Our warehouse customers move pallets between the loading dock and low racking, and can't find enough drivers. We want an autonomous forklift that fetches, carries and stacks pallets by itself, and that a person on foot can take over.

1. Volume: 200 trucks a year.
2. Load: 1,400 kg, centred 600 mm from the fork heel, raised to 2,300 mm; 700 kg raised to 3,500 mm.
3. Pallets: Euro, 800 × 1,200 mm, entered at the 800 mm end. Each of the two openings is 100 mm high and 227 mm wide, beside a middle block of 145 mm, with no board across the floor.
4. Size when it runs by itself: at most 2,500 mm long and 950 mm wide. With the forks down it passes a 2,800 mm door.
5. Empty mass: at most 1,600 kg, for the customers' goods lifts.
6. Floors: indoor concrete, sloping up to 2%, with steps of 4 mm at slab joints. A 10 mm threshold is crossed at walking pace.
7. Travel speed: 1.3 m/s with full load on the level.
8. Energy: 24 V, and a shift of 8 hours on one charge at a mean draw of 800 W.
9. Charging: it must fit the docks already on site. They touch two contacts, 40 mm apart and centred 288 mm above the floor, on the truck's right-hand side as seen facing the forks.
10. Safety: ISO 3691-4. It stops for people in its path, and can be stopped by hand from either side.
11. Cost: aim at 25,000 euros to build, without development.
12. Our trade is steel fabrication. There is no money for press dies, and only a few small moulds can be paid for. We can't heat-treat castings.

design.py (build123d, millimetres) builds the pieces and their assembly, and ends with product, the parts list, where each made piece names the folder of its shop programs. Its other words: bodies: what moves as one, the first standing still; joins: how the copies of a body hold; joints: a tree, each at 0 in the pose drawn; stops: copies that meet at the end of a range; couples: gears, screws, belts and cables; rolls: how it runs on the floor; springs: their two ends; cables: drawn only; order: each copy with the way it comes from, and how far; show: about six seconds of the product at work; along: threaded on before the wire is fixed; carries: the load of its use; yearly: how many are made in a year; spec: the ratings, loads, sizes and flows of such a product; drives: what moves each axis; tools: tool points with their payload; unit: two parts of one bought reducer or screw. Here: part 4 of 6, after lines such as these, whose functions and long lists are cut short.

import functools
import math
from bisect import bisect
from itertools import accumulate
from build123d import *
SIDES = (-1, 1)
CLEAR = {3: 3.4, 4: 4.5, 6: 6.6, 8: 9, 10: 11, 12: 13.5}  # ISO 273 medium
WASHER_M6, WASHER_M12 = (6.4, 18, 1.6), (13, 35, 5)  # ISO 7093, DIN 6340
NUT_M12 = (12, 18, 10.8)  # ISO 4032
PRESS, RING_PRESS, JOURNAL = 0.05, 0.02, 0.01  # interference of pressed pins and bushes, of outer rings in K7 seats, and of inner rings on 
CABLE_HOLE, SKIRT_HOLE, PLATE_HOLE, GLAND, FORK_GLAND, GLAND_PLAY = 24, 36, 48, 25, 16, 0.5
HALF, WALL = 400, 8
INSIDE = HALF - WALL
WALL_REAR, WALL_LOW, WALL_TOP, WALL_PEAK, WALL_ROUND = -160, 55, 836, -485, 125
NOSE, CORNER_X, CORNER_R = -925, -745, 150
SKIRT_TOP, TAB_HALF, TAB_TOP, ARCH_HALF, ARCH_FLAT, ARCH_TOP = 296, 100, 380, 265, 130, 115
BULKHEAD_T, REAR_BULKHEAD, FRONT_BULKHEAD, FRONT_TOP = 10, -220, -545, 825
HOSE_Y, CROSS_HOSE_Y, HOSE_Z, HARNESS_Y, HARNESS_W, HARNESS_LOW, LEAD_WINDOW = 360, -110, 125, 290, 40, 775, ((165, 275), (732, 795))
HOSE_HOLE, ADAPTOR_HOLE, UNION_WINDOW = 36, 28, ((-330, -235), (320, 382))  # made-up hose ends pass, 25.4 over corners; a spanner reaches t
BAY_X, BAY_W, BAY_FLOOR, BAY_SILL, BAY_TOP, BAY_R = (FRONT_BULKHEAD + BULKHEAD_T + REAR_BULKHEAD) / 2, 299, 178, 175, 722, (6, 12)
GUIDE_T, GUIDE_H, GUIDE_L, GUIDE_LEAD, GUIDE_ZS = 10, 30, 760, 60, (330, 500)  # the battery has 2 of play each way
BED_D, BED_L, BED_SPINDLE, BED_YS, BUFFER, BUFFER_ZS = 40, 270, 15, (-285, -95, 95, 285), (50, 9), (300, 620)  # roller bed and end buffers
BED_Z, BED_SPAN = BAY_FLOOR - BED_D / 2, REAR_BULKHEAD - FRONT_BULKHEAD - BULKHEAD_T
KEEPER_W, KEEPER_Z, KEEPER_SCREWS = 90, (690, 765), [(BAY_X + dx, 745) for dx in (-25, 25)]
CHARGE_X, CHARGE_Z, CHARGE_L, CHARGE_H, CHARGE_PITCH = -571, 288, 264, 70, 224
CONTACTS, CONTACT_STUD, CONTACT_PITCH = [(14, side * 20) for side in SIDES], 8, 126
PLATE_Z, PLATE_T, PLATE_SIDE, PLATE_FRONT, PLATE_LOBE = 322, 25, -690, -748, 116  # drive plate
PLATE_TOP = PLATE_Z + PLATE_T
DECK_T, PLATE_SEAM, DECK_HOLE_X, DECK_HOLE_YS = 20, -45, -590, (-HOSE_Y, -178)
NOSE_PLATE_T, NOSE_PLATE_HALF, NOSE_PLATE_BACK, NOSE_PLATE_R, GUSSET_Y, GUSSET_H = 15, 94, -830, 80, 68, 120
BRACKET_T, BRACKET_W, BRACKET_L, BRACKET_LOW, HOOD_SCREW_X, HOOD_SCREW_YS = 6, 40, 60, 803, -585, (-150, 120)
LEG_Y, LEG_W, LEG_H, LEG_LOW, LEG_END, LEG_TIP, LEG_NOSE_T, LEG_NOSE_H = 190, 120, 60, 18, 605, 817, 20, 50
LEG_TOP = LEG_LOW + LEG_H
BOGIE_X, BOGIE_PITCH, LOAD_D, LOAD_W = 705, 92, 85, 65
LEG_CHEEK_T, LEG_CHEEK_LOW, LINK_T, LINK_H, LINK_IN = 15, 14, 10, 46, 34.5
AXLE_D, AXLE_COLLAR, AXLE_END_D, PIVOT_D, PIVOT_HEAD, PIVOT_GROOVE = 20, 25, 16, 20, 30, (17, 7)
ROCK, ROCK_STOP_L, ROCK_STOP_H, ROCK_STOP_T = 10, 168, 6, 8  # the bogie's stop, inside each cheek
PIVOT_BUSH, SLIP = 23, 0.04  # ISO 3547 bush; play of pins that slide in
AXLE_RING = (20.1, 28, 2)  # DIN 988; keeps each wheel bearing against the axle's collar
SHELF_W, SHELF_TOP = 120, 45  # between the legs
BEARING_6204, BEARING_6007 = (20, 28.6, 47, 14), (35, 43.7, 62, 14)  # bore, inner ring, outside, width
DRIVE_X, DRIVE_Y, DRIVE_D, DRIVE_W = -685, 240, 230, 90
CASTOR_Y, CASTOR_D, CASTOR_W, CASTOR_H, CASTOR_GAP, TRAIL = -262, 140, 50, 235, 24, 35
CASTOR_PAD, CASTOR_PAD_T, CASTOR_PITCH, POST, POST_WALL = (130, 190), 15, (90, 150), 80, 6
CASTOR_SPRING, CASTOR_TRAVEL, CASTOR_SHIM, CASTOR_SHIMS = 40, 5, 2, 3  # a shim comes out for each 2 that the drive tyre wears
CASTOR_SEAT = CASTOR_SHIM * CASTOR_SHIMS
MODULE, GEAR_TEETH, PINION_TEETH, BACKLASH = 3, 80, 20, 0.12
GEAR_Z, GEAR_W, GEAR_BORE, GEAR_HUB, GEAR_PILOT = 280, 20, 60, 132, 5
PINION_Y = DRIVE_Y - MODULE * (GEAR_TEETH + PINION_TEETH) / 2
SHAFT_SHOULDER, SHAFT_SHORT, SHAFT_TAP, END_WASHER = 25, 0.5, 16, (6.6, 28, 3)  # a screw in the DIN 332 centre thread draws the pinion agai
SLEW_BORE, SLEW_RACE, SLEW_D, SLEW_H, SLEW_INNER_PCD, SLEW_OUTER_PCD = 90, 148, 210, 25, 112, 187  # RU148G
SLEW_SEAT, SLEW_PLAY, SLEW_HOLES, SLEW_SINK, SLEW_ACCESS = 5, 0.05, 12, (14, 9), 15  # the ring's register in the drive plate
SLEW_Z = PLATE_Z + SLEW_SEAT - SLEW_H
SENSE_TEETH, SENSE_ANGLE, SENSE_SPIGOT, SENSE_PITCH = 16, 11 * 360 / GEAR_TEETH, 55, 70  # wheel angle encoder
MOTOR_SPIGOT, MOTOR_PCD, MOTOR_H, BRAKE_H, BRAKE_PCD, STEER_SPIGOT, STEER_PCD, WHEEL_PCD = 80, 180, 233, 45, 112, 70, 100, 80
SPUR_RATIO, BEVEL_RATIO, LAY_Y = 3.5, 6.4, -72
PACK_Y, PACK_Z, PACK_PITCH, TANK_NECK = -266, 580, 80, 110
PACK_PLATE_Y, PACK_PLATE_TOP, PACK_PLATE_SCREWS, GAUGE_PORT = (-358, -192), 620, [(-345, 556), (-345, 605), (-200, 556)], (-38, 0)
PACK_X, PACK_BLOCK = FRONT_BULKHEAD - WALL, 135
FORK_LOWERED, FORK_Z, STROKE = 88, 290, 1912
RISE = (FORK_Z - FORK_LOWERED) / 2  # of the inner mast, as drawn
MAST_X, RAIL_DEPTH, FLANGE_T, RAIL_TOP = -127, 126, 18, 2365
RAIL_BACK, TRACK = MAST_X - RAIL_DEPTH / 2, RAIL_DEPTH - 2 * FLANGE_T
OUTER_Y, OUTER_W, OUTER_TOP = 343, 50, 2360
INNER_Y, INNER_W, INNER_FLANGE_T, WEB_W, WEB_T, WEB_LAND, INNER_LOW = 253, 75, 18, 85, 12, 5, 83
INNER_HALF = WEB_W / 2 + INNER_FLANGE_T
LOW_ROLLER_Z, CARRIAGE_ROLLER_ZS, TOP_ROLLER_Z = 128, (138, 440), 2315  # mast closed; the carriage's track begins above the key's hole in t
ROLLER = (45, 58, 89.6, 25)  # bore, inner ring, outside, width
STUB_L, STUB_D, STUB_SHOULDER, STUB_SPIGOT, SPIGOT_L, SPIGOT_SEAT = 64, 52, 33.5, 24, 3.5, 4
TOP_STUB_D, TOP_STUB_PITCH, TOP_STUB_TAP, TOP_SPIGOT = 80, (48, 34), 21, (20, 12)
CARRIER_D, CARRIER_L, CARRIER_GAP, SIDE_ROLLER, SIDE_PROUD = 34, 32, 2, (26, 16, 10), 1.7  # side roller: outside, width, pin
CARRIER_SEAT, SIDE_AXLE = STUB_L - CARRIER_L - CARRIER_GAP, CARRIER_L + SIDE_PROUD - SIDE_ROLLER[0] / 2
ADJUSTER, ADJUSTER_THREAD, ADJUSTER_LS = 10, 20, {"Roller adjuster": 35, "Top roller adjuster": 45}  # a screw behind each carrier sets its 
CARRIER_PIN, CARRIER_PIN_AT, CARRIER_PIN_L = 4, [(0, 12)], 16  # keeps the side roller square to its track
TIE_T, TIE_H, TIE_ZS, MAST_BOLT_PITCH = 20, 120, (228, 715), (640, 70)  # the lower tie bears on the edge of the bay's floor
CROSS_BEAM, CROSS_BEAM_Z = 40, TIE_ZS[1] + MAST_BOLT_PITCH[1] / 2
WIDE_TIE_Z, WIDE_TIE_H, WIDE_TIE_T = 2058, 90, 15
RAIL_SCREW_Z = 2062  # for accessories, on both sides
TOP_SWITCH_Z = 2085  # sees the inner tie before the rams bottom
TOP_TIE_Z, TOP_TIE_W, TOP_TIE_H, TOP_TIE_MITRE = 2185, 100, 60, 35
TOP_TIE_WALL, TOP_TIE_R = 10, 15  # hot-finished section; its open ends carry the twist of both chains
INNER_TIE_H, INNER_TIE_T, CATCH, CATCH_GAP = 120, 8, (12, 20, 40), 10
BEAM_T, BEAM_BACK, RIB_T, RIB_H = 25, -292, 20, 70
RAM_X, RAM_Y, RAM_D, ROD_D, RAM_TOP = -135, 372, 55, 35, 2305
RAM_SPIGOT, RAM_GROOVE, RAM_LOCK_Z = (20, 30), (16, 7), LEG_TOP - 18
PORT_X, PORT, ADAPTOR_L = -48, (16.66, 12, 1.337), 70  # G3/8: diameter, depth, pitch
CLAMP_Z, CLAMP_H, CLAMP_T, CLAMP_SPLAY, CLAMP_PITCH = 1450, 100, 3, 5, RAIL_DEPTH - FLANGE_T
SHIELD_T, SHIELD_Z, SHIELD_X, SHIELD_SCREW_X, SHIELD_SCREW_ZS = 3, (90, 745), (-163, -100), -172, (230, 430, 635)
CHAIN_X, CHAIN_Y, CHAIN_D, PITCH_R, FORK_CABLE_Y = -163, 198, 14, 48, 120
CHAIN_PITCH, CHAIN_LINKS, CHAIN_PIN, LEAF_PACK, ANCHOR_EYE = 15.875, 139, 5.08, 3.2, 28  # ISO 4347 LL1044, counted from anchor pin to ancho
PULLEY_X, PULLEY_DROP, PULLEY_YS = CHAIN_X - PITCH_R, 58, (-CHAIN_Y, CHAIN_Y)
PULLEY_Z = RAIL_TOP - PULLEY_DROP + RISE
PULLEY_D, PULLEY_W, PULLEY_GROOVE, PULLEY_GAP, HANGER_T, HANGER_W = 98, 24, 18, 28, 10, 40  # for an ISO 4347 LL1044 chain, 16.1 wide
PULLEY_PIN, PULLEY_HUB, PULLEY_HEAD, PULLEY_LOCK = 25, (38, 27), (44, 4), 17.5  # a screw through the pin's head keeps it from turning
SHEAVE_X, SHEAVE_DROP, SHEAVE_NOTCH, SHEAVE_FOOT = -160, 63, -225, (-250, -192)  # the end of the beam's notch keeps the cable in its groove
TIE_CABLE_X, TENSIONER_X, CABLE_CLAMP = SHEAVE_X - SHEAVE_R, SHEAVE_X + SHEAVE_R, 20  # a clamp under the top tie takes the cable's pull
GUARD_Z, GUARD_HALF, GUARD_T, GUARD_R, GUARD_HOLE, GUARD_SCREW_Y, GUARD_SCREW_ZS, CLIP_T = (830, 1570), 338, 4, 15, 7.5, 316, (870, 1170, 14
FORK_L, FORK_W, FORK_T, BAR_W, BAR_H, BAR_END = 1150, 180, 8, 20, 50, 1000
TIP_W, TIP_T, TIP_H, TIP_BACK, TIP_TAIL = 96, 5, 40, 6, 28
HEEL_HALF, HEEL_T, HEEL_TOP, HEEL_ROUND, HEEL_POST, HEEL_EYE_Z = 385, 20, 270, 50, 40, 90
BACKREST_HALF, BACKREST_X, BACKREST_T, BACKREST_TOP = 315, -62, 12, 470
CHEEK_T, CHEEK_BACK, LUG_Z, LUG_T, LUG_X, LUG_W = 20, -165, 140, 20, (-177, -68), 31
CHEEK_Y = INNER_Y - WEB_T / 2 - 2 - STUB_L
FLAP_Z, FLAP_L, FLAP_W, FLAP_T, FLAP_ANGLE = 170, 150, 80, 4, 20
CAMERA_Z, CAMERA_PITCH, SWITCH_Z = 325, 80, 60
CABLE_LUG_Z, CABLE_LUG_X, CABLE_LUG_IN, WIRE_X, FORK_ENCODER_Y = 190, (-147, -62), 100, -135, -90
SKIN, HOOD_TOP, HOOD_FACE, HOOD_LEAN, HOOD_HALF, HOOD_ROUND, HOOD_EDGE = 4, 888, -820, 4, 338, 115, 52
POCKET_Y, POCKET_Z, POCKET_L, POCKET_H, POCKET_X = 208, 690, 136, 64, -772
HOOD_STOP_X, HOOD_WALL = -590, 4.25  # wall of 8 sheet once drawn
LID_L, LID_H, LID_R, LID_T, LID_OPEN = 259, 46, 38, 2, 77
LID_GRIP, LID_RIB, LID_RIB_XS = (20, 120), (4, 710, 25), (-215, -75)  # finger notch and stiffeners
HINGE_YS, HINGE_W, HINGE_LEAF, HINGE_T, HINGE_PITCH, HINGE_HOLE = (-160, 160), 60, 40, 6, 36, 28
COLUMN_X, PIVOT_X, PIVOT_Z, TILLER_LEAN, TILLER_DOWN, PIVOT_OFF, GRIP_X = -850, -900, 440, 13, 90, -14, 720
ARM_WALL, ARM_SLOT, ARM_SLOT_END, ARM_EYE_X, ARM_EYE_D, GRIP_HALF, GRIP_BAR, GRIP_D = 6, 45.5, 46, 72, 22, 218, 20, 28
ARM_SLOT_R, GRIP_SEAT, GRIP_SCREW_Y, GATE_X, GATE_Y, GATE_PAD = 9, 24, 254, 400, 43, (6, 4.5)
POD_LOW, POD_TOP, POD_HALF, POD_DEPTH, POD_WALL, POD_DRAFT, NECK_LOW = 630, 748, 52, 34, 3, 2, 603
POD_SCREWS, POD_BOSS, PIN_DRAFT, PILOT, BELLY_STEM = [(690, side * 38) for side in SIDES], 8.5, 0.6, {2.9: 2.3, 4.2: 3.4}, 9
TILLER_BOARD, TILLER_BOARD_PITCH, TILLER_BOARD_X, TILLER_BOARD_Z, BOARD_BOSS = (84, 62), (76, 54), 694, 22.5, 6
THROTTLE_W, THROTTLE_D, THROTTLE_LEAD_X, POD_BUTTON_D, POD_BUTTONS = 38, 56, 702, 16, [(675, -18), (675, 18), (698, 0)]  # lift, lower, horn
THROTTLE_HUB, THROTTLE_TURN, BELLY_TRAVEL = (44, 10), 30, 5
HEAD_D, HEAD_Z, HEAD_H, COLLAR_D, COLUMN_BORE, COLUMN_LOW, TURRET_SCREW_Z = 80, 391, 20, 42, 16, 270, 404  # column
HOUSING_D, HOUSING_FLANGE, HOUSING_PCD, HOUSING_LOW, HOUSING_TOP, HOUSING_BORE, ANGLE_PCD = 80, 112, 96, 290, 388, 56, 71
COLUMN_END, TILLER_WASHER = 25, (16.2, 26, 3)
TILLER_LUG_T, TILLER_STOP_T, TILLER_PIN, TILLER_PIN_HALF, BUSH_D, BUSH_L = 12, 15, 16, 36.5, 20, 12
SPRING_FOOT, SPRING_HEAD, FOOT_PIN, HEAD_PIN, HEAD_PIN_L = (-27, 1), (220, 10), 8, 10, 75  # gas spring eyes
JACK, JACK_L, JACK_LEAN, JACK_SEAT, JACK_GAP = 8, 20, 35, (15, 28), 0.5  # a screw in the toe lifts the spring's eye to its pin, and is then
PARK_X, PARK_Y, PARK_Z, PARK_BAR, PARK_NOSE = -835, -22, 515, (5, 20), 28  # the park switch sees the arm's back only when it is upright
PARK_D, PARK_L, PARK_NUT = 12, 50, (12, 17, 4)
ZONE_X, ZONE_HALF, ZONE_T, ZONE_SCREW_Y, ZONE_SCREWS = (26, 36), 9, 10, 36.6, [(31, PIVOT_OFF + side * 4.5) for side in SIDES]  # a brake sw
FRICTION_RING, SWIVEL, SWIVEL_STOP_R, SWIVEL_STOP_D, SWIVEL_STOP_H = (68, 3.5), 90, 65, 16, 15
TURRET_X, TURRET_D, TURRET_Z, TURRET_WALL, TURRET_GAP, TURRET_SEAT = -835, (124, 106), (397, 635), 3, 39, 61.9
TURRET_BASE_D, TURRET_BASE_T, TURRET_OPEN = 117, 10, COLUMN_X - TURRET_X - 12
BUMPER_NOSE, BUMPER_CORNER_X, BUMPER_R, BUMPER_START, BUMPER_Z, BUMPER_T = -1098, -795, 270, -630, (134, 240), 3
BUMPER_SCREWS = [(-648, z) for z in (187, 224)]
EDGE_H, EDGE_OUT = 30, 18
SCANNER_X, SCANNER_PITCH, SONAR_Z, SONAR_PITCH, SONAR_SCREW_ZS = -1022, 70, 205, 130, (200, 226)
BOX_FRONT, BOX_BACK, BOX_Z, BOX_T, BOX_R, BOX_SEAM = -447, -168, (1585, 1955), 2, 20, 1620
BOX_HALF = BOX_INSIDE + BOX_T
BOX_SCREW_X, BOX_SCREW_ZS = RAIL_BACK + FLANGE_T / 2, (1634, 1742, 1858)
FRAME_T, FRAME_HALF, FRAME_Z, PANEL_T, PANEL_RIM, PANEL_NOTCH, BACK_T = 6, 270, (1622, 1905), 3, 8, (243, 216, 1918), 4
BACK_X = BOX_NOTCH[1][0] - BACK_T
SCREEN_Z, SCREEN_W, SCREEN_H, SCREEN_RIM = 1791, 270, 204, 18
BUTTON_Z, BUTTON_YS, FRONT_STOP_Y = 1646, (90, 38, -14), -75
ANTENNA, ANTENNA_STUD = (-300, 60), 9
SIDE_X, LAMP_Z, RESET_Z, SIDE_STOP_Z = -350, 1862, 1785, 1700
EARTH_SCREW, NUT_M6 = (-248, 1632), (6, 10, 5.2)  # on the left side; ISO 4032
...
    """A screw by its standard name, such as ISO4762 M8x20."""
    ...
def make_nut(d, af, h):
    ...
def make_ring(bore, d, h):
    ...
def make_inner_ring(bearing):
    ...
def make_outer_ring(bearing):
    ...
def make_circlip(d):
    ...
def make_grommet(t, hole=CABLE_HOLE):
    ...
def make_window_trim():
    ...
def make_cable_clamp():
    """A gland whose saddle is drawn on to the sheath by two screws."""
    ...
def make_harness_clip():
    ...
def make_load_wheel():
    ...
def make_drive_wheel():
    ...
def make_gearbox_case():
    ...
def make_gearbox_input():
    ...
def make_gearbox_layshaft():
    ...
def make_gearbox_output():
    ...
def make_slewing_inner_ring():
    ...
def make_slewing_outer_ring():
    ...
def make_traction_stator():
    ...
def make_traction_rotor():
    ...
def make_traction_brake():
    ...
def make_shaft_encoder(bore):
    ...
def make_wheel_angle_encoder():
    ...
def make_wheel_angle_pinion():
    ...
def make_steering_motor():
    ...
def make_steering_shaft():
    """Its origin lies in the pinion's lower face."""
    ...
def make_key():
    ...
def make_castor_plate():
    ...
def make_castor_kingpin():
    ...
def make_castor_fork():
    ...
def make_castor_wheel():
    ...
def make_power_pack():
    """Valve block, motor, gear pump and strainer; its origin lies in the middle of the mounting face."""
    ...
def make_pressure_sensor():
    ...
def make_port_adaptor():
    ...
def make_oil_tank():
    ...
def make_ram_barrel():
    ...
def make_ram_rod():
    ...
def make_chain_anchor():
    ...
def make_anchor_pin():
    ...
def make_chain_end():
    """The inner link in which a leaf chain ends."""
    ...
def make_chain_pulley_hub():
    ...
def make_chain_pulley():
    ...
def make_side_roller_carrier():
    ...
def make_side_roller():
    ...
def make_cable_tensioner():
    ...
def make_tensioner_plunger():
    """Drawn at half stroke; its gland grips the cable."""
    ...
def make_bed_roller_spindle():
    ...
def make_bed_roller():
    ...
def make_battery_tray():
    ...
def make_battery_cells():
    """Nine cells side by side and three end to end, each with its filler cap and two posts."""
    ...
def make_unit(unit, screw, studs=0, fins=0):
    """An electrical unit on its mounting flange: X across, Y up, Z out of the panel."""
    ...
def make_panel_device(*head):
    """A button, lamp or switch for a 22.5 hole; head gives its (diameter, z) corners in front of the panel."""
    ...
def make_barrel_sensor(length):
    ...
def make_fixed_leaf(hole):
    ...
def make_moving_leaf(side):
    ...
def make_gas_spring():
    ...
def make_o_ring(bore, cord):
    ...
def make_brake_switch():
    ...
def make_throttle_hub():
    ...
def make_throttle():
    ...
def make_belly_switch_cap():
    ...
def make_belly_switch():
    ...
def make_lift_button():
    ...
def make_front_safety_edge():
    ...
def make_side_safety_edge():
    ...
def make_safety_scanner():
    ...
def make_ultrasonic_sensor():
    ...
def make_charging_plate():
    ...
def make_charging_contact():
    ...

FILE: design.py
def make_screen_glass():
    with BuildPart() as glass:
        with BuildSketch(Plane.XY.offset(7)):
            Rectangle(SCREEN_W - 2 * SCREEN_RIM, SCREEN_H - 2 * SCREEN_RIM)
        extrude(amount=1.5)
    return glass.part


def make_obstacle_camera():
    with BuildPart() as camera:
        block((-EYE_PITCH / 2 - 10, EYE_PITCH / 2 + 10), (-EYE_H / 2 - 8, EYE_H / 2 + 8), (0, UNIT_FOOT), 8)
        block((-EYE_W / 2 + 1, EYE_W / 2 - 1), (-EYE_H / 2 + 20, EYE_H / 2 - 20), (-35, 0), 6)
        rounds(36, (UNIT_FOOT, UNIT_FOOT + 4), [(0, 20)])
        rounds(22, (UNIT_FOOT, UNIT_FOOT + 4), [(0, -22)])
        bores(CLEAR[4], (0, UNIT_FOOT), grid_of(EYE_PITCH, 0))
    return camera.part


def make_pallet_camera():
    with BuildPart() as camera:
        block((-55, 55), (-34, 34), (0, 42), 8)
        rounds(26, (42, 46), grid_of(50, 0))
        bores(6, (0, 12), grid_of(CAMERA_PITCH, 0))
    return camera.part


def make_navigation_laser():
    with BuildPart() as laser:
        with BuildSketch():
            RectangleRounded(*LIDAR_PAD, 10)
            holes(grid_of(0, LIDAR_PITCH), CLEAR[6])
        extrude(amount=UNIT_FOOT)
        block((-48, 48), (-53, 53), (UNIT_FOOT, 135), 14)
        bores(12, (-53, -50), [(-15, 90)], Plane.XZ)
    return laser.part


SPOT = Plane((-76, 0, 55), z_dir=(-1, 0, -tan(50)))


def make_spot_lamp():
    with BuildPart() as lamp:
        block((-12, 12), (-52, 52), (0, UNIT_FOOT))
        for y in (-52, 47):
            with BuildSketch(Plane.XZ.offset(y)):
                outline((12, 0), (12, 12), (SPOT.origin.X, SPOT.origin.Z + 16), (SPOT.origin.X - 14, SPOT.origin.Z - 4), (-12, 0))
            extrude(amount=5)
        rounds(96, (-8, 30), plane=SPOT)
        rounds(74, (-34, -8), plane=SPOT)
        bores(CLEAR[4], (0, UNIT_FOOT), grid_of(0, SPOT_PITCH))
    return lamp.part


# ---------------------------------------------------------------- assembly
UP, DOWN, TO_FORKS, TO_TILLER, LEFT, RIGHT = (0, 0, 1), (0, 0, -1), (1, 0, 0), (-1, 0, 0), (0, 1, 0), (0, -1, 0)
OUT = {-1: RIGHT, 1: LEFT}
# Screws in metal are set with medium thread lock; those that touch ABS or PC have a nylon patch instead.
SCREWS = {"ISO4017 M12x25": ["Mast bolt"], "ISO4017 M12x65": ["Beam bolt"], "ISO4762 M12x30": ["Wheel bolt", "Castor bolt"], "ISO4762 M12x45": ["Ram bolt"],
          "ISO10642 M8x25": ["Power pack screw"], "ISO10642 M10x35": ["Top stub screw"], "ISO10642 M6x50": ["Grip screw"], "ISO10642 M3x20": ["Brake switch screw"],
          "ISO4762 M8x50": ["Gear screw"], "ISO4762 M8x30": ["Slewing ring screw"], "ISO4762 M8x25": ["Traction motor screw", "Steering motor screw", "Bed roller screw"],
          "ISO7380 M8x16": ["Keeper screw"], "ISO7380 M8x12": ["Bumper screw"], "ISO4762 M6x25": ["Brake screw"],
          "ISO4762 M6x20": ["Column screw", "Pallet camera screw"], "ISO4762 M6x16": ["Controller panel screw", "Charging plate screw", "Pinion screw"],
          "ISO7380 M6x16": ["Lid hinge screw", "Flap hinge screw", "Guard screw", "Box screw", "Pack plate screw"],
          "ISO7380 M6x12": ["Controller screw", "Plug screw", "Scanner screw", "Laser screw", "Height encoder screw", "Hood screw", "Clamp screw", "Junction box screw"],
          "ISO7380 M6x10": ["Shield screw", "Lid screw", "Front panel screw", "Flap screw", "Sensor head screw", "Earth screw", "Rail screw"],
          "TAPPING 4.2x45": ["Tiller head screw"], "TAPPING 2.9x9.5": ["Tiller board screw"],
          "ISO7380 M4x10": ["Encoder screw", "Electronics screw", "Screen screw", "Obstacle camera screw", "Spot lamp screw", "Ultrasonic screw", "Turret screw", "Pulley pin screw",
                            "Bumper deck screw", "Cowl screw"],
          "ISO7380 M3x6": ["Board screw"], "ISO4026 M6x10": ["Throttle set screw", "Axle set screw"], "ISO4026 M6x20": ["Bogie set screw", "Ram set screw"], "ISO4026 M8x20": ["Jack screw"]}
SCREW_SIZE = {name: size for size, names in SCREWS.items() for name in names}


def at(x, y, z, way=UP):
    """A place whose Z points that way; on an upright face its Y points up."""
    return Plane((x, y, z), x_dir=Vector(UP).cross(Vector(way)) if way[2] == 0 else TO_FORKS, z_dir=way).location


def on(place, spots, z=0, flip=False):
    return [place * Pos(x, y, z) * Rot(180 * flip, 0, 0) for x, y in spots]


def placed(piece, places):
    return [place * piece for place in places]


def screws(name, places, washer=0):
    return placed(make_screw(SCREW_SIZE[name]), [place * Pos(0, 0, washer) for place in places])


DRIVE, CASTOR, COLUMN = Pos(DRIVE_X, DRIVE_Y, 0), Pos(DRIVE_X, CASTOR_Y, CASTOR_H), Pos(COLUMN_X, 0, 0)
INNER, FORKS = Pos(0, 0, RISE), Pos(0, 0, FORK_Z)
HUB = at(DRIVE_X, DRIVE_Y, DRIVE_D / 2, LEFT)
PINION = Pos(DRIVE_X, PINION_Y, GEAR_Z - 2) * Rot(0, 0, 180 / PINION_TEETH)
SENSE = DRIVE * Pos(*SENSE_AXIS, PLATE_TOP) * Rot(0, 0, SENSE_ANGLE)
KINGPIN, POWER_PACK, BELLY = CASTOR * Pos(0, 0, -CASTOR_SPRING), Pos(PACK_X, PACK_Y, PACK_Z), TILLER * at(POD_TOP, 0, 0, TO_FORKS)
BED = [at(BAY_X, y, BED_Z, TO_FORKS) for y in BED_YS]
BRAKE = DRIVE * Pos(0, 0, PLATE_TOP + MOTOR_H)
ENCODERS = [BRAKE * Pos(0, 0, BRAKE_H), at(COLUMN_X, 0, HOUSING_LOW, DOWN)]
POD_BOARD = TILLER * at(TILLER_BOARD_X, 0, TILLER_BOARD_Z, DOWN)
WASHERS = {"Hood": on(ROOF.location, ROOF_SCREWS, HOOD_WALL - SKIN), "Lid": on(LID, LID_SCREWS, HINGE_T + LID_T), "Guard": [at(RAIL_BACK - GUARD_T, *p, TO_TILLER) for p in GUARD_SCREWS]}
THROTTLES = [TILLER * at(GRIP_X, side * (POD_HALF + 0.1), 0, OUT[side]) * Rot(0, 0, 90 - 90 * side) for side in SIDES]
CLIPS = [place * Pos(0, 0, WASHER_M6[2]) for place in WASHERS["Guard"][3:]]
SPRING = TILLER * Pos(SPRING_FOOT[0], 0, SPRING_FOOT[1]) * Rot(0, -(Vector(SPRING_HEAD) - Vector(SPRING_FOOT)).get_angle(Vector(TO_FORKS)), 0)
SWIVEL_END = SWIVEL + 2 * math.degrees(math.asin(SWIVEL_STOP_D / 2 / SWIVEL_STOP_R))
SWIVEL_STOPS = [COLUMN * Pos(*polar(SWIVEL_STOP_R, turn), z)
                for turn, z in ((-SWIVEL_END, TAB_TOP), (SWIVEL_END, TAB_TOP), (0, TURRET_SCREW_Z - TURRET_BASE_T / 2 - SWIVEL_STOP_H))]
CHEEKS = [(side * LEG_Y + face * (LEG_W - LEG_CHEEK_T) / 2, face) for side in SIDES for face in SIDES]
LINKS = [at(BOGIE_X, side * LEG_Y + face * (LINK_IN + LINK_T / 2) - LINK_T / 2, LOAD_D / 2, LEFT) for side in SIDES for face in SIDES]
LOAD_AXLES = [at(BOGIE_X + end * BOGIE_PITCH / 2, side * LEG_Y, LOAD_D / 2, LEFT) for side in SIDES for end in SIDES]
LOAD_BEARINGS = [axle * Pos(0, 0, z) for axle in LOAD_AXLES for z in (-LOAD_W / 2, LOAD_W / 2 - BEARING_6204[3])]
COLUMN_BEARINGS = [COLUMN * Pos(0, 0, z) for z in (HOUSING_LOW, HOUSING_TOP - BEARING_6007[3])]
STUBS = [*[at(MAST_X, side * (INNER_Y + WEB_T / 2), LOW_ROLLER_Z + RISE, OUT[side]) for side in SIDES],
         *[at(MAST_X, side * CHEEK_Y, z + 2 * RISE, OUT[side]) for z in CARRIAGE_ROLLER_ZS for side in SIDES],
         *[at(MAST_X, side * (OUTER_Y - FLANGE_T), TOP_ROLLER_Z, OUT[-side]) for side in SIDES]]
CARRIERS = [stub * Pos(0, 0, STUB_L - CARRIER_L) for stub in STUBS]
PULLEYS = [*[at(PULLEY_X, side * CHAIN_Y, PULLEY_Z, OUT[-side]) for side in SIDES], INNER * at(SHEAVE_X, FORK_CABLE_Y, RAIL_TOP - SHEAVE_DROP, LEFT)]
HANGERS = [Pos(pulley.position) * Pos(0, side * (PULLEY_GAP + HANGER_T) / 2, 0) for pulley in PULLEYS for side in SIDES]
HEIGHT_ENCODER = at(RAIL_BACK - TOP_TIE_W / 2, ENCODER_Y, TOP_TIE_Z + TOP_TIE_H / 2)
FORK_ENCODER = Pos(WIRE_X, FORK_ENCODER_Y, SHELF_TOP) * Rot(0, 0, 90)
TENSIONER_SEAT = FORKS * Pos(TENSIONER_X, FORK_CABLE_Y, CABLE_LUG_Z)
ANCHOR_X, TIE_TOP = PULLEY_X - PITCH_R, TOP_TIE_Z + TOP_TIE_H / 2
CHAIN_FALL = CHAIN_LINKS * CHAIN_PITCH - math.pi * PITCH_R - (PULLEY_Z - TIE_TOP - ANCHOR_EYE)  # from the pulley down to the carriage
LOW_ANCHOR = PULLEY_Z - CHAIN_FALL - ANCHOR_EYE
TAKE_UP = LOW_ANCHOR - FORK_Z - LUG_Z - LUG_T
ANCHORS = [(at(x, side * CHAIN_Y, z), grip) for x, z, grip in ((ANCHOR_X, TIE_TOP, TOP_TIE_H + WASHER_M12[2]), (CHAIN_X, LOW_ANCHOR, TAKE_UP + LUG_T)) for side in SIDES]
ANCHOR_PINS = [place * at(0, 0, ANCHOR_EYE, OUT[-side]) for (place, _), side in zip(ANCHORS, SIDES * 2)]
CATCHES = on(INNER, grid_of(0, 2 * INNER_Y - INNER_W - CATCH[1], (MAST_X + INNER_HALF, 0)), FORK_LOWERED + LUG_Z + LUG_T + STROKE + CATCH_GAP)
FORK_BARS = [p for side in SIDES for p in grid_of(0, FORK_W - BAR_W, (0, side * LEG_Y))]
FLAP = FORKS * Pos(HINGE_T, 0, FLAP_Z) * Rot(0, 90 - FLAP_ANGLE, 0) * Rot(0, 0, 180)
SENSORS = [*[(at(FORK_L - TIP_BACK, side * LEG_Y, FORK_Z - FORK_T - TIP_H / 2, TO_FORKS), TIP_T) for side in SIDES],
           (at(0, 0, FORK_Z + SWITCH_Z, TO_FORKS), HEEL_T)]
PANEL_X, FACE_X = FRONT_BULKHEAD - HEAT_PLATE_T, BOX_FRONT - PANEL_T
CHARGER, SCREEN = at(CHARGE_X, -HALF, CHARGE_Z, RIGHT), at(FACE_X, 0, SCREEN_Z, TO_TILLER)
LIDAR, SPOT_FOOT = at(LIDAR_X, 0, SENSOR_Z[1] + LIDAR_POST_H + LIDAR_PAD_T), at(SPOT_X, 0, SENSOR_Z[1])
GLANDS = [*[at(*p, BOX_Z[1] - BOX_T, DOWN) for p in ROOF_GLANDS], at(*FLOOR_GLAND, BOX_Z[0] + BOX_T)]
FORK_GLAND_SEAT = at(*FORK_ENTRY, BOX_Z[1] - BOX_T, DOWN)
EARTH = at(EARTH_SCREW[0], BOX_HALF, EARTH_SCREW[1], LEFT)
BOARD = at(BACK_X + BACK_T - STANDOFF, BOARD_Y, BOARD_Z, TO_TILLER)
# Each device in a 22.5 hole: its place, and the thickness of its panel
DEVICES = {"Emergency stop button": [(ROOF.location * Pos(HOOD_STOP_X - WALL_PEAK, 0, HOOD_WALL - SKIN), HOOD_WALL), (at(FACE_X, FRONT_STOP_Y, BUTTON_Z, TO_TILLER), PANEL_T),
                                     *[(at(SIDE_X, side * BOX_HALF, SIDE_STOP_Z, OUT[side]), BOX_T) for side in SIDES]],
           "Push button": [*[(at(FACE_X, y, BUTTON_Z, TO_TILLER), PANEL_T) for y in BUTTON_YS], (at(SIDE_X, BOX_HALF, RESET_Z, LEFT), BOX_T)],
           "Antenna": [(at(*ANTENNA, BOX_Z[1]), BOX_T)], "Signal lamp": [(at(SIDE_X, side * BOX_HALF, LAMP_Z, OUT[side]), BOX_T) for side in SIDES],
           **{name: [(at(POCKET_X + SKIN - HOOD_WALL, *spot, TO_TILLER), HOOD_WALL)] for name, spot in (("Battery gauge", GAUGE), ("Key switch", KEY_SWITCH))}}


def devices(name, *head):
    return placed(make_panel_device(*head), [place for place, _ in DEVICES[name]])


def adjusters(name, carriers):
    length = ADJUSTER_LS[name]
    return placed(make_screw(f"ISO4026 M{ADJUSTER}x{length}"), [carrier * at(0, 0, -length, DOWN) for carrier in carriers])


def unit(name, **details):
    sizes, x, screw = (PANEL_UNITS[name], PANEL_X, 6) if name in PANEL_UNITS else (BOX_UNITS[name], BACK_X, 4)
    return at(x, *sizes[:2], TO_TILLER) * make_unit(sizes, screw, **details)


if __name__ == "__main__":
    assembly = Compound(children=[
        Pos(0, -INSIDE, 0) * make_right_wall(),  # Right wall-1
        Pos(0, HALF, 0) * make_left_wall(),  # Left wall-1
        Pos(0, -HALF, 0) * make_side_cover(),  # Side cover-1
        Pos(0, 0, 0) * make_skirt(),  # Skirt-1
        Pos(REAR_BULKHEAD, 0, 0) * make_rear_bulkhead(),  # Rear bulkhead-1
        Pos(REAR_BULKHEAD, 0, 0) * make_cross_beam(),  # Cross beam-1
        Pos(FRONT_BULKHEAD, 0, 0) * make_front_bulkhead(),  # Front bulkhead-1
        Pos(0, 0, BAY_SILL) * make_bay_floor(),  # Bay floor-1
        *placed(make_battery_guide(), [Pos(BAY_X, 0, z) * Rot(0, 0, turn) * Pos(-BED_SPAN / 2, 0, 0) for turn in (180, 0) for z in GUIDE_ZS]),  # Battery guide
        *placed(make_bed_roller_spindle(), BED),  # Bed roller spindle
        *placed(make_bed_roller(), BED),  # Bed roller
        *screws("Bed roller screw", [at(x, *p, way) for x, way in ((FRONT_BULKHEAD, TO_TILLER), (REAR_BULKHEAD + BULKHEAD_T, TO_FORKS)) for p in BED_SCREWS]),  # Bed roller screw
        *placed(make_ring(0, *BUFFER), [at(BAY_X, -INSIDE, z, LEFT) for z in BUFFER_ZS]),  # Battery buffer
        Pos(WIRE_X, 0, SHELF_TOP) * make_encoder_shelf(),  # Encoder shelf-1
        *placed(make_hood_bracket(), [Pos(0, y, 0) for y in HOOD_SCREW_YS]),  # Hood bracket
        DRIVE * Pos(0, 0, PLATE_Z) * make_drive_plate(),  # Drive plate-1
        Pos(0, 0, PLATE_TOP - DECK_T) * make_castor_deck(),  # Castor deck-1
        CASTOR * Pos(0, 0, CASTOR_SEAT + CASTOR_PAD_T) * make_castor_post(),  # Castor post-1
        CASTOR * Pos(0, 0, CASTOR_SEAT) * make_castor_pad(),  # Castor pad-1
        *placed(make_castor_shim(), [CASTOR * Pos(0, 0, k * CASTOR_SHIM) for k in range(CASTOR_SHIMS)]),  # Castor shim
        Pos(0, 0, TAB_TOP) * make_nose_plate(),  # Nose plate-1
        *placed(make_nose_gusset(), [Pos(NOSE + WALL + 2.2, side * GUSSET_Y, TAB_TOP - NOSE_PLATE_T) for side in SIDES]),  # Nose gusset
        *placed(make_outrigger(), [Pos(0, side * LEG_Y, LEG_LOW) for side in SIDES]),  # Outrigger
        *placed(make_outrigger_cheek(), [Pos(0, y, 0) for y, _ in CHEEKS]),  # Outrigger cheek
        *placed(make_bogie_stop(), [Pos(BOGIE_X, y - face * (LEG_CHEEK_T + ROCK_STOP_T) / 2, LEG_TOP) for y, face in CHEEKS]),  # Bogie stop
        *placed(make_outrigger_nose(), [Pos(LEG_TIP - LEG_NOSE_T, side * LEG_Y, LEG_TOP - LEG_NOSE_H) for side in SIDES]),  # Outrigger nose
        Pos(0, 0, 0) * make_right_mast_seat(),  # Right mast seat-1
        Pos(0, 0, 0) * make_left_mast_seat(),  # Left mast seat-1
        *placed(make_bumper_rest(), RESTS),  # Bumper rest
        *placed(make_grommet(BULKHEAD_T, HOSE_HOLE), [at(FRONT_BULKHEAD, y, HOSE_Z, TO_TILLER) for y in (-HOSE_Y, CROSS_HOSE_Y)]),  # Hose grommet
        *placed(make_grommet(DECK_T, HOSE_HOLE), [at(DECK_HOLE_X, y, PLATE_TOP) for y in DECK_HOLE_YS]),  # Deck grommet
        at(DECK_HOLE_X, 0, PLATE_TOP) * make_grommet(PLATE_T, PLATE_HOLE),  # Plate grommet-1
        at(NOSE, 0, SONAR_Z, TO_TILLER) * make_grommet(WALL, SKIRT_HOLE),  # Skirt grommet-1
        Pos(FRONT_BULKHEAD, 0, 0) * make_window_trim(),  # Window grommet-1
        *placed(make_bogie_link(), LINKS),  # Bogie link
        *placed(make_ring(PIVOT_D, PIVOT_BUSH + PRESS, LINK_T), LINKS),  # Bogie bush
        *screws("Axle set screw", [link * at(way[0] * ((BOGIE_PITCH + AXLE_END_D - SLIP) / 2 + 10), 0, LINK_T / 2, way) for way in (TO_TILLER, TO_FORKS) for link in LINKS]),  # Axle set screw
        *placed(make_bogie_pin(), [at(BOGIE_X, y + face * LEG_CHEEK_T / 2, LOAD_D / 2, OUT[-face]) for y, face in CHEEKS]),  # Bogie pin
        *screws("Bogie set screw", [at(BOGIE_X, y, (LOAD_D + PIVOT_GROOVE[0]) / 2 + 20) for y, _ in CHEEKS]),  # Bogie set screw
        *placed(make_wheel_axle(), LOAD_AXLES),  # Wheel axle
        *placed(make_load_wheel(), LOAD_AXLES),  # Load wheel
        *placed(make_inner_ring(BEARING_6204), LOAD_BEARINGS),  # Wheel bearing inner
        *placed(make_outer_ring(BEARING_6204), LOAD_BEARINGS),  # Wheel bearing outer
        *placed(make_ring(*AXLE_RING), [axle * Pos(0, 0, z) for axle in LOAD_AXLES for z in (-LINK_IN, LOAD_W / 2)]),  # Axle ring
        CASTOR * make_castor_plate(),  # Castor plate-1
        KINGPIN * make_castor_kingpin(),  # Castor kingpin-1
        KINGPIN * make_castor_fork(),  # Castor fork-1
        *placed(make_castor_wheel(), [at(DRIVE_X + TRAIL, CASTOR_Y + side * CASTOR_GAP / 2, CASTOR_D / 2, OUT[side]) for side in SIDES]),  # Castor wheel
        *screws("Castor bolt", on(CASTOR, grid_of(*CASTOR_PITCH), -10, True)),  # Castor bolt
        DRIVE * make_gearbox_case(),  # Gearbox case-1
        DRIVE * make_gearbox_input(),  # Gearbox input-1
        DRIVE * Pos(0, LAY_Y, 0) * make_gearbox_layshaft(),  # Gearbox layshaft-1
        HUB * make_gearbox_output(),  # Gearbox output-1
        HUB * make_drive_wheel(),  # Drive wheel-1
        *screws("Wheel bolt", on(HUB, circle_of(WHEEL_PCD, 5), 20)),  # Wheel bolt
        DRIVE * Pos(0, 0, GEAR_Z) * make_steering_gear(),  # Steering gear-1
        DRIVE * Pos(0, 0, SLEW_Z) * make_slewing_inner_ring(),  # Slewing bearing inner-1
        DRIVE * Pos(0, 0, SLEW_Z) * make_slewing_outer_ring(),  # Slewing bearing outer-1
        *screws("Gear screw", on(DRIVE, GEAR_SCREWS, SLEW_Z + SLEW_H - 1 - SLEW_SINK[1])),  # Gear screw
        *screws("Slewing ring screw", on(DRIVE, SLEW_SCREWS, SLEW_Z + 1 + SLEW_SINK[1], True)),  # Slewing ring screw
        DRIVE * Pos(0, 0, PLATE_TOP) * make_traction_stator(),  # Traction motor stator-1
        DRIVE * Pos(0, 0, PLATE_TOP) * make_traction_rotor(),  # Traction motor rotor-1

        *screws("Traction motor screw", on(DRIVE, MOTOR_SCREWS, PLATE_TOP + 12)),  # Traction motor screw
        BRAKE * make_traction_brake(),  # Traction brake-1
        *screws("Brake screw", on(BRAKE, circle_of(BRAKE_PCD, 3), 15)),  # Brake screw
        ENCODERS[0] * make_shaft_encoder(20.1),  # Traction encoder-1
        ENCODERS[1] * make_shaft_encoder(COLUMN_END + 0.1),  # Tiller encoder-1
        SENSE * make_wheel_angle_encoder(),  # Wheel angle encoder-1
        SENSE * Rot(0, 0, 180 / SENSE_TEETH) * make_wheel_angle_pinion(),  # Wheel angle pinion-1
        *screws("Encoder screw", [p for e in ENCODERS for p in on(e, circle_of(ANGLE_PCD, 2, 90), UNIT_FOOT)] + on(DRIVE, SENSE_SCREWS, PLATE_TOP + UNIT_FOOT)),  # Encoder screw
        Pos(DRIVE_X, PINION_Y, PLATE_TOP) * make_steering_motor(),  # Steering motor-1
        PINION * make_steering_shaft(),  # Steering motor shaft-1
        PINION * make_steering_pinion(),  # Steering pinion-1
        PINION * make_key(),  # Pinion key-1
        PINION * Pos(0, 0, -END_WASHER[2]) * make_ring(*END_WASHER),  # Pinion washer-1
        *screws("Pinion screw", on(PINION, [(0, 0)], -END_WASHER[2], True)),  # Pinion screw
        *screws("Steering motor screw", on(DRIVE, STEER_SCREWS, PLATE_TOP + 12)),  # Steering motor screw
        POWER_PACK * make_power_pack(),  # Power pack-1
        POWER_PACK * make_oil_tank(),  # Oil tank-1
        POWER_PACK * at(-PACK_BLOCK, *GAUGE_PORT, TO_TILLER) * make_pressure_sensor(),  # Pressure sensor-1
        Pos(FRONT_BULKHEAD, 0, 0) * make_pack_plate(),  # Pack plate-1
        *screws("Pack plate screw", [at(PACK_X, *p, TO_TILLER) for p in PACK_PLATE_SCREWS]),  # Pack plate screw
        *screws("Power pack screw", on(at(FRONT_BULKHEAD, PACK_Y, PACK_Z, TO_FORKS), grid_of(PACK_PITCH, 0))),  # Power pack screw
        Pos(FRONT_BULKHEAD, 0, 0) * make_controller_panel(),  # Controller panel-1
        *screws("Controller panel screw", [at(PANEL_X, *p, TO_TILLER) for p in HEAT_PLATE_SCREWS]),  # Controller panel screw
        unit("Traction inverter", studs=6),  # Traction inverter-1
        unit("Steering controller", fins=6),  # Steering controller-1
        unit("Main contactor", studs=2),  # Main contactor-1
        unit("Safety contactor", studs=2),  # Safety contactor-1
        unit("Pump contactor", studs=2),  # Pump contactor-1
        unit("Fuse block", studs=2),  # Fuse block-1
        unit("Horn"),  # Horn-1
        unit("Charge contactor", studs=2),  # Charge contactor-1
        unit("Terminal block", fins=8),  # Terminal block-1
        *screws("Controller screw", [at(PANEL_X - UNIT_FOOT, *p, TO_TILLER) for u in PANEL_UNITS.values() for p in unit_screws(*u)]),  # Controller screw
        at(FRONT_BULKHEAD + BULKHEAD_T, *PLUG_UNIT[:2], TO_FORKS) * make_unit(PLUG_UNIT, 6),  # Supply plug-1
        *screws("Plug screw", [at(FRONT_BULKHEAD + BULKHEAD_T + UNIT_FOOT, *p, TO_FORKS) for p in unit_screws(*PLUG_UNIT)]),  # Plug screw
        Pos(BAY_X, 0, BAY_FLOOR) * make_battery_tray(),  # Battery tray-1
        Pos(BAY_X, 0, BAY_FLOOR) * make_battery_cells(),  # Battery cells-1
        Pos(0, INSIDE, 0) * make_bay_keeper(),  # Bay keeper-1
        *screws("Keeper screw", [at(x, HALF, z, LEFT) for x, z in KEEPER_SCREWS]),  # Keeper screw
        CHARGER * make_charging_plate(),  # Charging plate-1
        *placed(make_charging_contact(), on(CHARGER, CONTACTS, 14)),  # Charging contact
        *screws("Charging plate screw", on(CHARGER, grid_of(CHARGE_PITCH, 0), 8)),  # Charging plate screw
        Pos(0, 0, 0) * make_hood(),  # Hood-1
        *placed(make_ring(*WASHER_M6), sum(WASHERS.values(), [])),  # Cover washer
        *screws("Hood screw", WASHERS["Hood"], WASHER_M6[2]),  # Hood screw
        LID * make_bay_lid(),  # Bay lid-1
        *placed(make_lid_rib(), on(LID, [(x, 0) for x in LID_RIB_XS], HINGE_T)),  # Lid rib
        *placed(make_fixed_leaf(6), [Pos(LID_X, y, LID_Z) for y in HINGE_YS]),  # Lid hinge base
        *placed(make_moving_leaf(1), [LID * Pos(0, y, 0) for y in HINGE_YS]),  # Lid hinge leaf
        *screws("Lid hinge screw", [at(REAR_BULKHEAD + BULKHEAD_T, *p, TO_FORKS) for p in HINGE_SCREWS]),  # Lid hinge screw
        *screws("Lid screw", WASHERS["Lid"], WASHER_M6[2]),  # Lid screw
        COLUMN * make_column_housing(),  # Column housing-1
        *screws("Column screw", on(COLUMN, circle_of(HOUSING_PCD, 4, 45), HOUSING_TOP)),  # Column screw
        *placed(make_inner_ring(BEARING_6007), COLUMN_BEARINGS),  # Column bearing inner
        *placed(make_outer_ring(BEARING_6007), COLUMN_BEARINGS),  # Column bearing outer
        COLUMN * make_tiller_column(),  # Tiller column-1
        ENCODERS[1] * make_circlip(BEARING_6007[0]),  # Column circlip-1
        *placed(make_tiller_lug(), [Pos(0, side * (TILLER_STOP_T + TILLER_LUG_T) / 2, 0) for side in SIDES]),  # Tiller lug
        Pos(0, 0, 0) * make_tiller_stop(),  # Tiller stop-1
        Pos(0, 0, 0) * make_tiller_toe(),  # Tiller toe-1
        *screws("Jack screw", [JACK_AXIS.offset(FOOT_PIN + JACK_GAP + JACK_L).location]),  # Jack screw
        Pos(PARK_X, PARK_Y, 0) * make_park_bracket(),  # Park bracket-1
        at(PARK_X - PARK_NOSE, PARK_Y, PARK_Z, TO_FORKS) * make_ring(0, PARK_D, PARK_L),  # Park switch-1
        *placed(make_nut(*PARK_NUT), [at(PARK_X, PARK_Y, PARK_Z, TO_TILLER), at(PARK_X + PARK_BAR[0], PARK_Y, PARK_Z, TO_FORKS)]),  # Park switch nut
        *placed(make_swivel_stop(), SWIVEL_STOPS),  # Swivel stop
        COLUMN * Pos(0, 0, (HOUSING_TOP + HEAD_Z) / 2) * make_o_ring(*FRICTION_RING),  # Friction ring-1
        Pos(TURRET_X, 0, TURRET_SCREW_Z) * make_turret_base(),  # Turret base-1
        Pos(TURRET_X, 0, 0) * make_turret_cover(),  # Turret cover-1
        *screws("Turret screw", [at(TURRET_X, side * TURRET_SEAT, TURRET_SCREW_Z, OUT[side]) for side in SIDES]),  # Turret screw
        at(PIVOT_X, 0, PIVOT_Z, LEFT) * make_tiller_pin(),  # Tiller pin-1
        *placed(make_circlip(TILLER_PIN), [at(PIVOT_X, side * TILLER_PIN_HALF, PIVOT_Z, OUT[side]) for side in SIDES]),  # Tiller circlip
        *placed(make_ring(TILLER_PIN, BUSH_D + PRESS, BUSH_L), [at(PIVOT_X, side * ARM_SLOT / 2, PIVOT_Z, OUT[side]) for side in SIDES]),  # Tiller bush
        *placed(make_ring(*TILLER_WASHER), [at(PIVOT_X, side * (TILLER_STOP_T / 2 + TILLER_LUG_T), PIVOT_Z, OUT[side]) for side in SIDES]),  # Tiller washer
        TILLER * make_tiller_arm(),  # Tiller arm-1
        *placed(make_brake_switch(), [TILLER * Pos(0, 0, PIVOT_OFF) * Rot(turn, 0, 0) * Pos(0, 0, -PIVOT_OFF) for turn in (180, 0)]),  # Brake switch
        *screws("Brake switch screw", [TILLER * at(x, side * ZONE_SCREW_Y, z, OUT[side]) for side in SIDES for x, z in ZONE_SCREWS]),  # Brake switch screw
        SPRING * make_gas_spring(),  # Gas spring-1
        TILLER * at(SPRING_FOOT[0], -20, SPRING_FOOT[1], LEFT) * make_ring(5, FOOT_PIN, 40),  # Lower eye pin-1
        TILLER * at(SPRING_HEAD[0], -HEAD_PIN_L / 2, SPRING_HEAD[1], LEFT) * make_ring(6, HEAD_PIN, HEAD_PIN_L),  # Upper eye pin-1
        TILLER * make_tiller_head_front(),  # Tiller head front-1
        TILLER * Rot(180, 0, 0) * make_tiller_head_back(),  # Tiller head back-1
        *screws("Tiller head screw", on(TILLER, POD_SCREWS, -POD_DEPTH, True)),  # Tiller head screw
        POD_BOARD * make_tiller_board(),  # Tiller board-1
        *screws("Tiller board screw", on(POD_BOARD, grid_of(*TILLER_BOARD_PITCH), BOARD_T)),  # Tiller board screw
        TILLER * at(GRIP_X, 0, 0, LEFT) * make_grip_bar(),  # Grip bar-1
        *placed(make_throttle_hub(), THROTTLES),  # Throttle hub
        *placed(make_throttle(), THROTTLES),  # Throttle
        *screws("Throttle set screw", [place * at(GRIP_BAR / 2 + 10, 0, THROTTLE_HUB[1] / 2, TO_FORKS) for place in THROTTLES]),  # Throttle set screw
        *placed(make_ring(GRIP_BAR - 0.5, GRIP_D, 125), [TILLER * at(GRIP_X, side * (GRIP_HALF - 1), 0, OUT[-side]) for side in SIDES]),  # Grip
        *screws("Grip screw", [TILLER * at(GRIP_X, side * GRIP_SCREW_Y, 0, OUT[side]) for side in SIDES]),  # Grip screw
        BELLY * make_belly_switch(),  # Belly switch-1
        BELLY * make_belly_switch_cap(),  # Belly switch cap-1
        *placed(make_lift_button(), on(TILLER, POD_BUTTONS[:2], -POD_DEPTH, True)),  # Lift button
        *placed(make_lift_button(), on(TILLER, POD_BUTTONS[2:], -POD_DEPTH, True)),  # Horn button
        *placed(make_nut(POD_BUTTON_D, 19, 3), on(TILLER, POD_BUTTONS, POD_WALL - POD_DEPTH)),  # Button nut
        Pos(0, 0, 0) * make_bumper_band(),  # Bumper band-1
        Pos(0, 0, BUMPER_Z[1]) * make_bumper_deck(),  # Bumper deck-1
        *screws("Bumper screw", [at(x, side * (HALF + BUMPER_T), z, OUT[side]) for side in SIDES for x, z in BUMPER_SCREWS]),  # Bumper screw
        *screws("Bumper deck screw", DECK_SCREWS),  # Bumper deck screw
        Pos(0, 0, BUMPER_Z[0]) * make_front_safety_edge(),  # Front safety edge-1
        *placed(make_side_safety_edge(), [Pos(BUMPER_START, 0, BUMPER_Z[0] + EDGE_H / 2) * Rot(turn, 0, 0) * Pos(0, HALF, 0) for turn in (180, 0)]),  # Side safety edge
        Pos(SCANNER_X, 0, BUMPER_Z[1] - BUMPER_T) * make_safety_scanner(),  # Safety scanner-1
        *screws("Scanner screw", on(at(SCANNER_X, 0, BUMPER_Z[1]), grid_of(0, SCANNER_PITCH))),  # Scanner screw
        Pos(0, 0, 0) * make_ultrasonic_sensor(),  # Ultrasonic sensor-1
        *screws("Ultrasonic screw", [plane.location for plane in SONAR_SCREWS]),  # Ultrasonic screw
        Pos(MAST_X, -OUTER_Y, 0) * make_right_outer_rail(),  # Right outer rail-1
        Pos(MAST_X, OUTER_Y, 0) * make_left_outer_rail(),  # Left outer rail-1
        *placed(make_mast_tie(), [Pos(RAIL_BACK, 0, z) for z in TIE_ZS]),  # Mast tie
        Pos(RAIL_BACK, 0, WIDE_TIE_Z) * make_wide_tie(),  # Wide tie-1
        *screws("Rail screw", [at(BOX_SCREW_X, side * OUTER_Y, RAIL_SCREW_Z, OUT[side]) for side in SIDES]),  # Rail screw
        at(RAIL_BACK - WIDE_TIE_T, ENCODER_Y, TOP_SWITCH_Z, TO_TILLER) * make_barrel_sensor(WIDE_TIE_T),  # Top switch-1
        Pos(RAIL_BACK - TOP_TIE_W / 2, 0, TOP_TIE_Z) * make_top_tie(),  # Top tie-1
        at(TIE_CABLE_X, FORK_CABLE_Y, TIE_TOP) * make_grommet(TOP_TIE_WALL),  # Tie grommet-1
        at(TIE_CABLE_X, FORK_CABLE_Y, TIE_TOP - TOP_TIE_H, DOWN) * make_cable_clamp(),  # Cable clamp-1
        *screws("Mast bolt", [at(REAR_BULKHEAD, *p, TO_TILLER) for p in MAST_BOLTS if p not in BEAM_BOLTS]),  # Mast bolt
        *screws("Beam bolt", [at(REAR_BULKHEAD - CROSS_BEAM, *p, TO_TILLER) for p in BEAM_BOLTS]),  # Beam bolt
        *placed(make_inner_web(), [INNER * Pos(MAST_X, 0, 0) * Rot(0, 0, turn) * Pos(0, INNER_Y, 0) for turn in (180, 0)]),  # Inner web
        *placed(make_inner_flange(), [INNER * Pos(MAST_X, side * INNER_Y, 0) * Rot(0, 0, turn) for turn in (180, 0) for side in SIDES]),  # Inner flange
        INNER * Pos(MAST_X - INNER_HALF, 0, INNER_LOW) * make_inner_tie(),  # Inner tie-1
        *placed(make_carriage_catch(), CATCHES),  # Carriage catch
        INNER * Pos(0, 0, RAIL_TOP) * make_top_beam(),  # Top beam-1
        INNER * Pos(BEAM_BACK, 0, RAIL_TOP) * make_beam_rib(),  # Beam rib-1
        *placed(make_pulley_hanger(), HANGERS[:4]),  # Pulley hanger
        *placed(make_sheave_hanger(), HANGERS[4:]),  # Sheave hanger
        *placed(make_chain_pulley(), PULLEYS[:2]),  # Chain pulley
        *placed(make_chain_pulley_hub(), PULLEYS[:2]),  # Chain pulley hub
        PULLEYS[2] * make_cable_pulley(),  # Cable pulley-1
        *placed(make_pulley_pin(), PULLEYS),  # Pulley pin
        *screws("Pulley pin screw", [s for p in PULLEYS for s in on(p, [(0, PULLEY_LOCK)], -PULLEY_GAP / 2 - HANGER_T - PULLEY_HEAD[1], True)]),  # Pulley pin screw
        *placed(make_circlip(PULLEY_PIN), [p * Pos(0, 0, PULLEY_GAP / 2 + HANGER_T + 1) for p in PULLEYS]),  # Pulley circlip
        *placed(make_roller_stub(), STUBS[:6]),  # Roller stub
        *placed(make_top_stub(), STUBS[6:]),  # Top stub
        *screws("Top stub screw", [p for stub in STUBS[6:] for p in on(stub, grid_of(*TOP_STUB_PITCH), -FLANGE_T, True)]),  # Top stub screw
        *placed(make_inner_ring(ROLLER), [stub * Pos(0, 0, STUB_SHOULDER) for stub in STUBS]),  # Mast roller inner
        *placed(make_outer_ring(ROLLER), [stub * Pos(0, 0, STUB_SHOULDER) for stub in STUBS]),  # Mast roller outer
        *placed(make_circlip(ROLLER[0]), [stub * Pos(0, 0, STUB_SHOULDER + ROLLER[3]) for stub in STUBS]),  # Roller circlip
        *placed(make_ring(0, CARRIER_PIN, CARRIER_PIN_L), [p for stub in STUBS for p in on(stub, CARRIER_PIN_AT, CARRIER_SEAT - CARRIER_PIN_L / 2)]),  # Carrier pin
        *adjusters("Roller adjuster", CARRIERS[:6]),  # Roller adjuster
        *adjusters("Top roller adjuster", CARRIERS[6:]),  # Top roller adjuster
        *placed(make_side_roller_carrier(), CARRIERS),  # Side roller carrier
        *placed(make_side_roller(), [carrier * Pos(0, 0, SIDE_AXLE) for carrier in CARRIERS]),  # Side roller
        *placed(make_ram_barrel(), [Pos(RAM_X, side * RAM_Y, 0) for side in SIDES]),  # Lift cylinder barrel
        *placed(make_ram_rod(), [Pos(RAM_X, side * RAM_Y, RISE) for side in SIDES]),  # Lift cylinder rod
        *screws("Ram bolt", on(INNER, grid_of(0, 2 * RAM_Y, (RAM_X, 0)), RAIL_TOP + BEAM_T)),  # Ram bolt
        *screws("Ram set screw", [at(RAM_X, side * HALF, RAM_LOCK_Z, OUT[side]) for side in SIDES]),  # Ram set screw
        *placed(make_port_adaptor(), [at(RAM_X + PORT_X, side * RAM_Y, HOSE_Z, TO_TILLER) for side in SIDES]),  # Port adaptor
        *placed(make_ram_clamp(), [Pos(MAST_X, 0, CLAMP_Z) * Rot(turn, 0, 0) * Pos(0, OUTER_Y, 0) for turn in (180, 0)]),  # Ram clamp
        *screws("Clamp screw", [p for side in SIDES for p in on(at(MAST_X, side * (OUTER_Y + CLAMP_T), CLAMP_Z, OUT[side]), grid_of(CLAMP_PITCH, 0))]),  # Clamp screw
        Pos(0, 0, 0) * make_right_ram_shield(),  # Right ram shield-1
        Pos(0, 0, 0) * make_left_ram_shield(),  # Left ram shield-1
        *screws("Shield screw", [at(SHIELD_SCREW_X, side * (HALF + SHIELD_T), z, OUT[side]) for side in SIDES for z in SHIELD_SCREW_ZS]),  # Shield screw
        *placed(make_chain_anchor(), [place for place, _ in ANCHORS]),  # Chain anchor
        *placed(make_chain_end(), [place for place, _ in ANCHORS]),  # Lift chain end
        *placed(make_anchor_pin(), ANCHOR_PINS),  # Anchor pin
        *placed(make_circlip(5), [place * Pos(0, 0, -10.7) for place in ANCHOR_PINS]),  # Anchor clip
        *placed(make_ring(*WASHER_M12), [place * Pos(0, 0, -grip) for place, grip in ANCHORS[:2]]),  # Anchor washer
        *placed(make_nut(*NUT_M12), [place * Pos(0, 0, -grip - k * NUT_M12[2]) for k in (1, 2) for place, grip in ANCHORS] + [place * Pos(0, 0, -TAKE_UP) for place, _ in ANCHORS[2:]]),  # Anchor nut
        HEIGHT_ENCODER * make_unit(HEIGHT_UNIT, 6),  # Height encoder-1
        FORK_ENCODER * make_unit(HEIGHT_UNIT, 6),  # Fork encoder-1
        *screws("Height encoder screw", [p for place in (HEIGHT_ENCODER, FORK_ENCODER) for p in on(place, unit_screws(*HEIGHT_UNIT), UNIT_FOOT)]),  # Height encoder screw
        at(RAIL_BACK, 0, 0, TO_TILLER) * make_mast_guard(),  # Mast guard-1
        *placed(make_harness_clip(), CLIPS),  # Harness clip
        *screws("Guard screw", [place * Pos(0, 0, CLIP_T * (place.position.Y > 0)) for place in WASHERS["Guard"]], WASHER_M6[2]),  # Guard screw
        FORKS * make_heel_plate(),  # Heel plate-1
        *placed(make_heel_post(), on(FORKS * Pos(-HEEL_T, 0, 0), grid_of(0, 2 * HEEL_HALF - BAR_W))),  # Heel post
        *placed(make_heel_bar(), on(FORKS, grid_of(0, 2 * LEG_Y, (-HEEL_T, 0)))),  # Heel bar
        *placed(make_carriage_cheek(), on(FORKS, grid_of(0, 2 * CHEEK_Y - CHEEK_T))),  # Carriage cheek
        FORKS * Pos(BACKREST_X, 0, 0) * make_backrest(),  # Backrest-1
        *placed(make_chain_lug(), [FORKS * Pos(0, 0, LUG_Z + LUG_T / 2) * Rot(turn, 0, 0) for turn in (180, 0)]),  # Chain lug
        *placed(make_cable_lug(), [FORKS * Pos(0, 0, CABLE_LUG_Z + WALL / 2) * Rot(turn, 0, 0) for turn in (180, 0)]),  # Cable lug
        TENSIONER_SEAT * make_cable_tensioner(),  # Cable tensioner-1
        TENSIONER_SEAT * make_tensioner_plunger(),  # Tensioner plunger-1
        FORKS * at(BACKREST_X, *JUNCTION_UNIT[:2], TO_TILLER) * make_unit(JUNCTION_UNIT, 6),  # Junction box-1
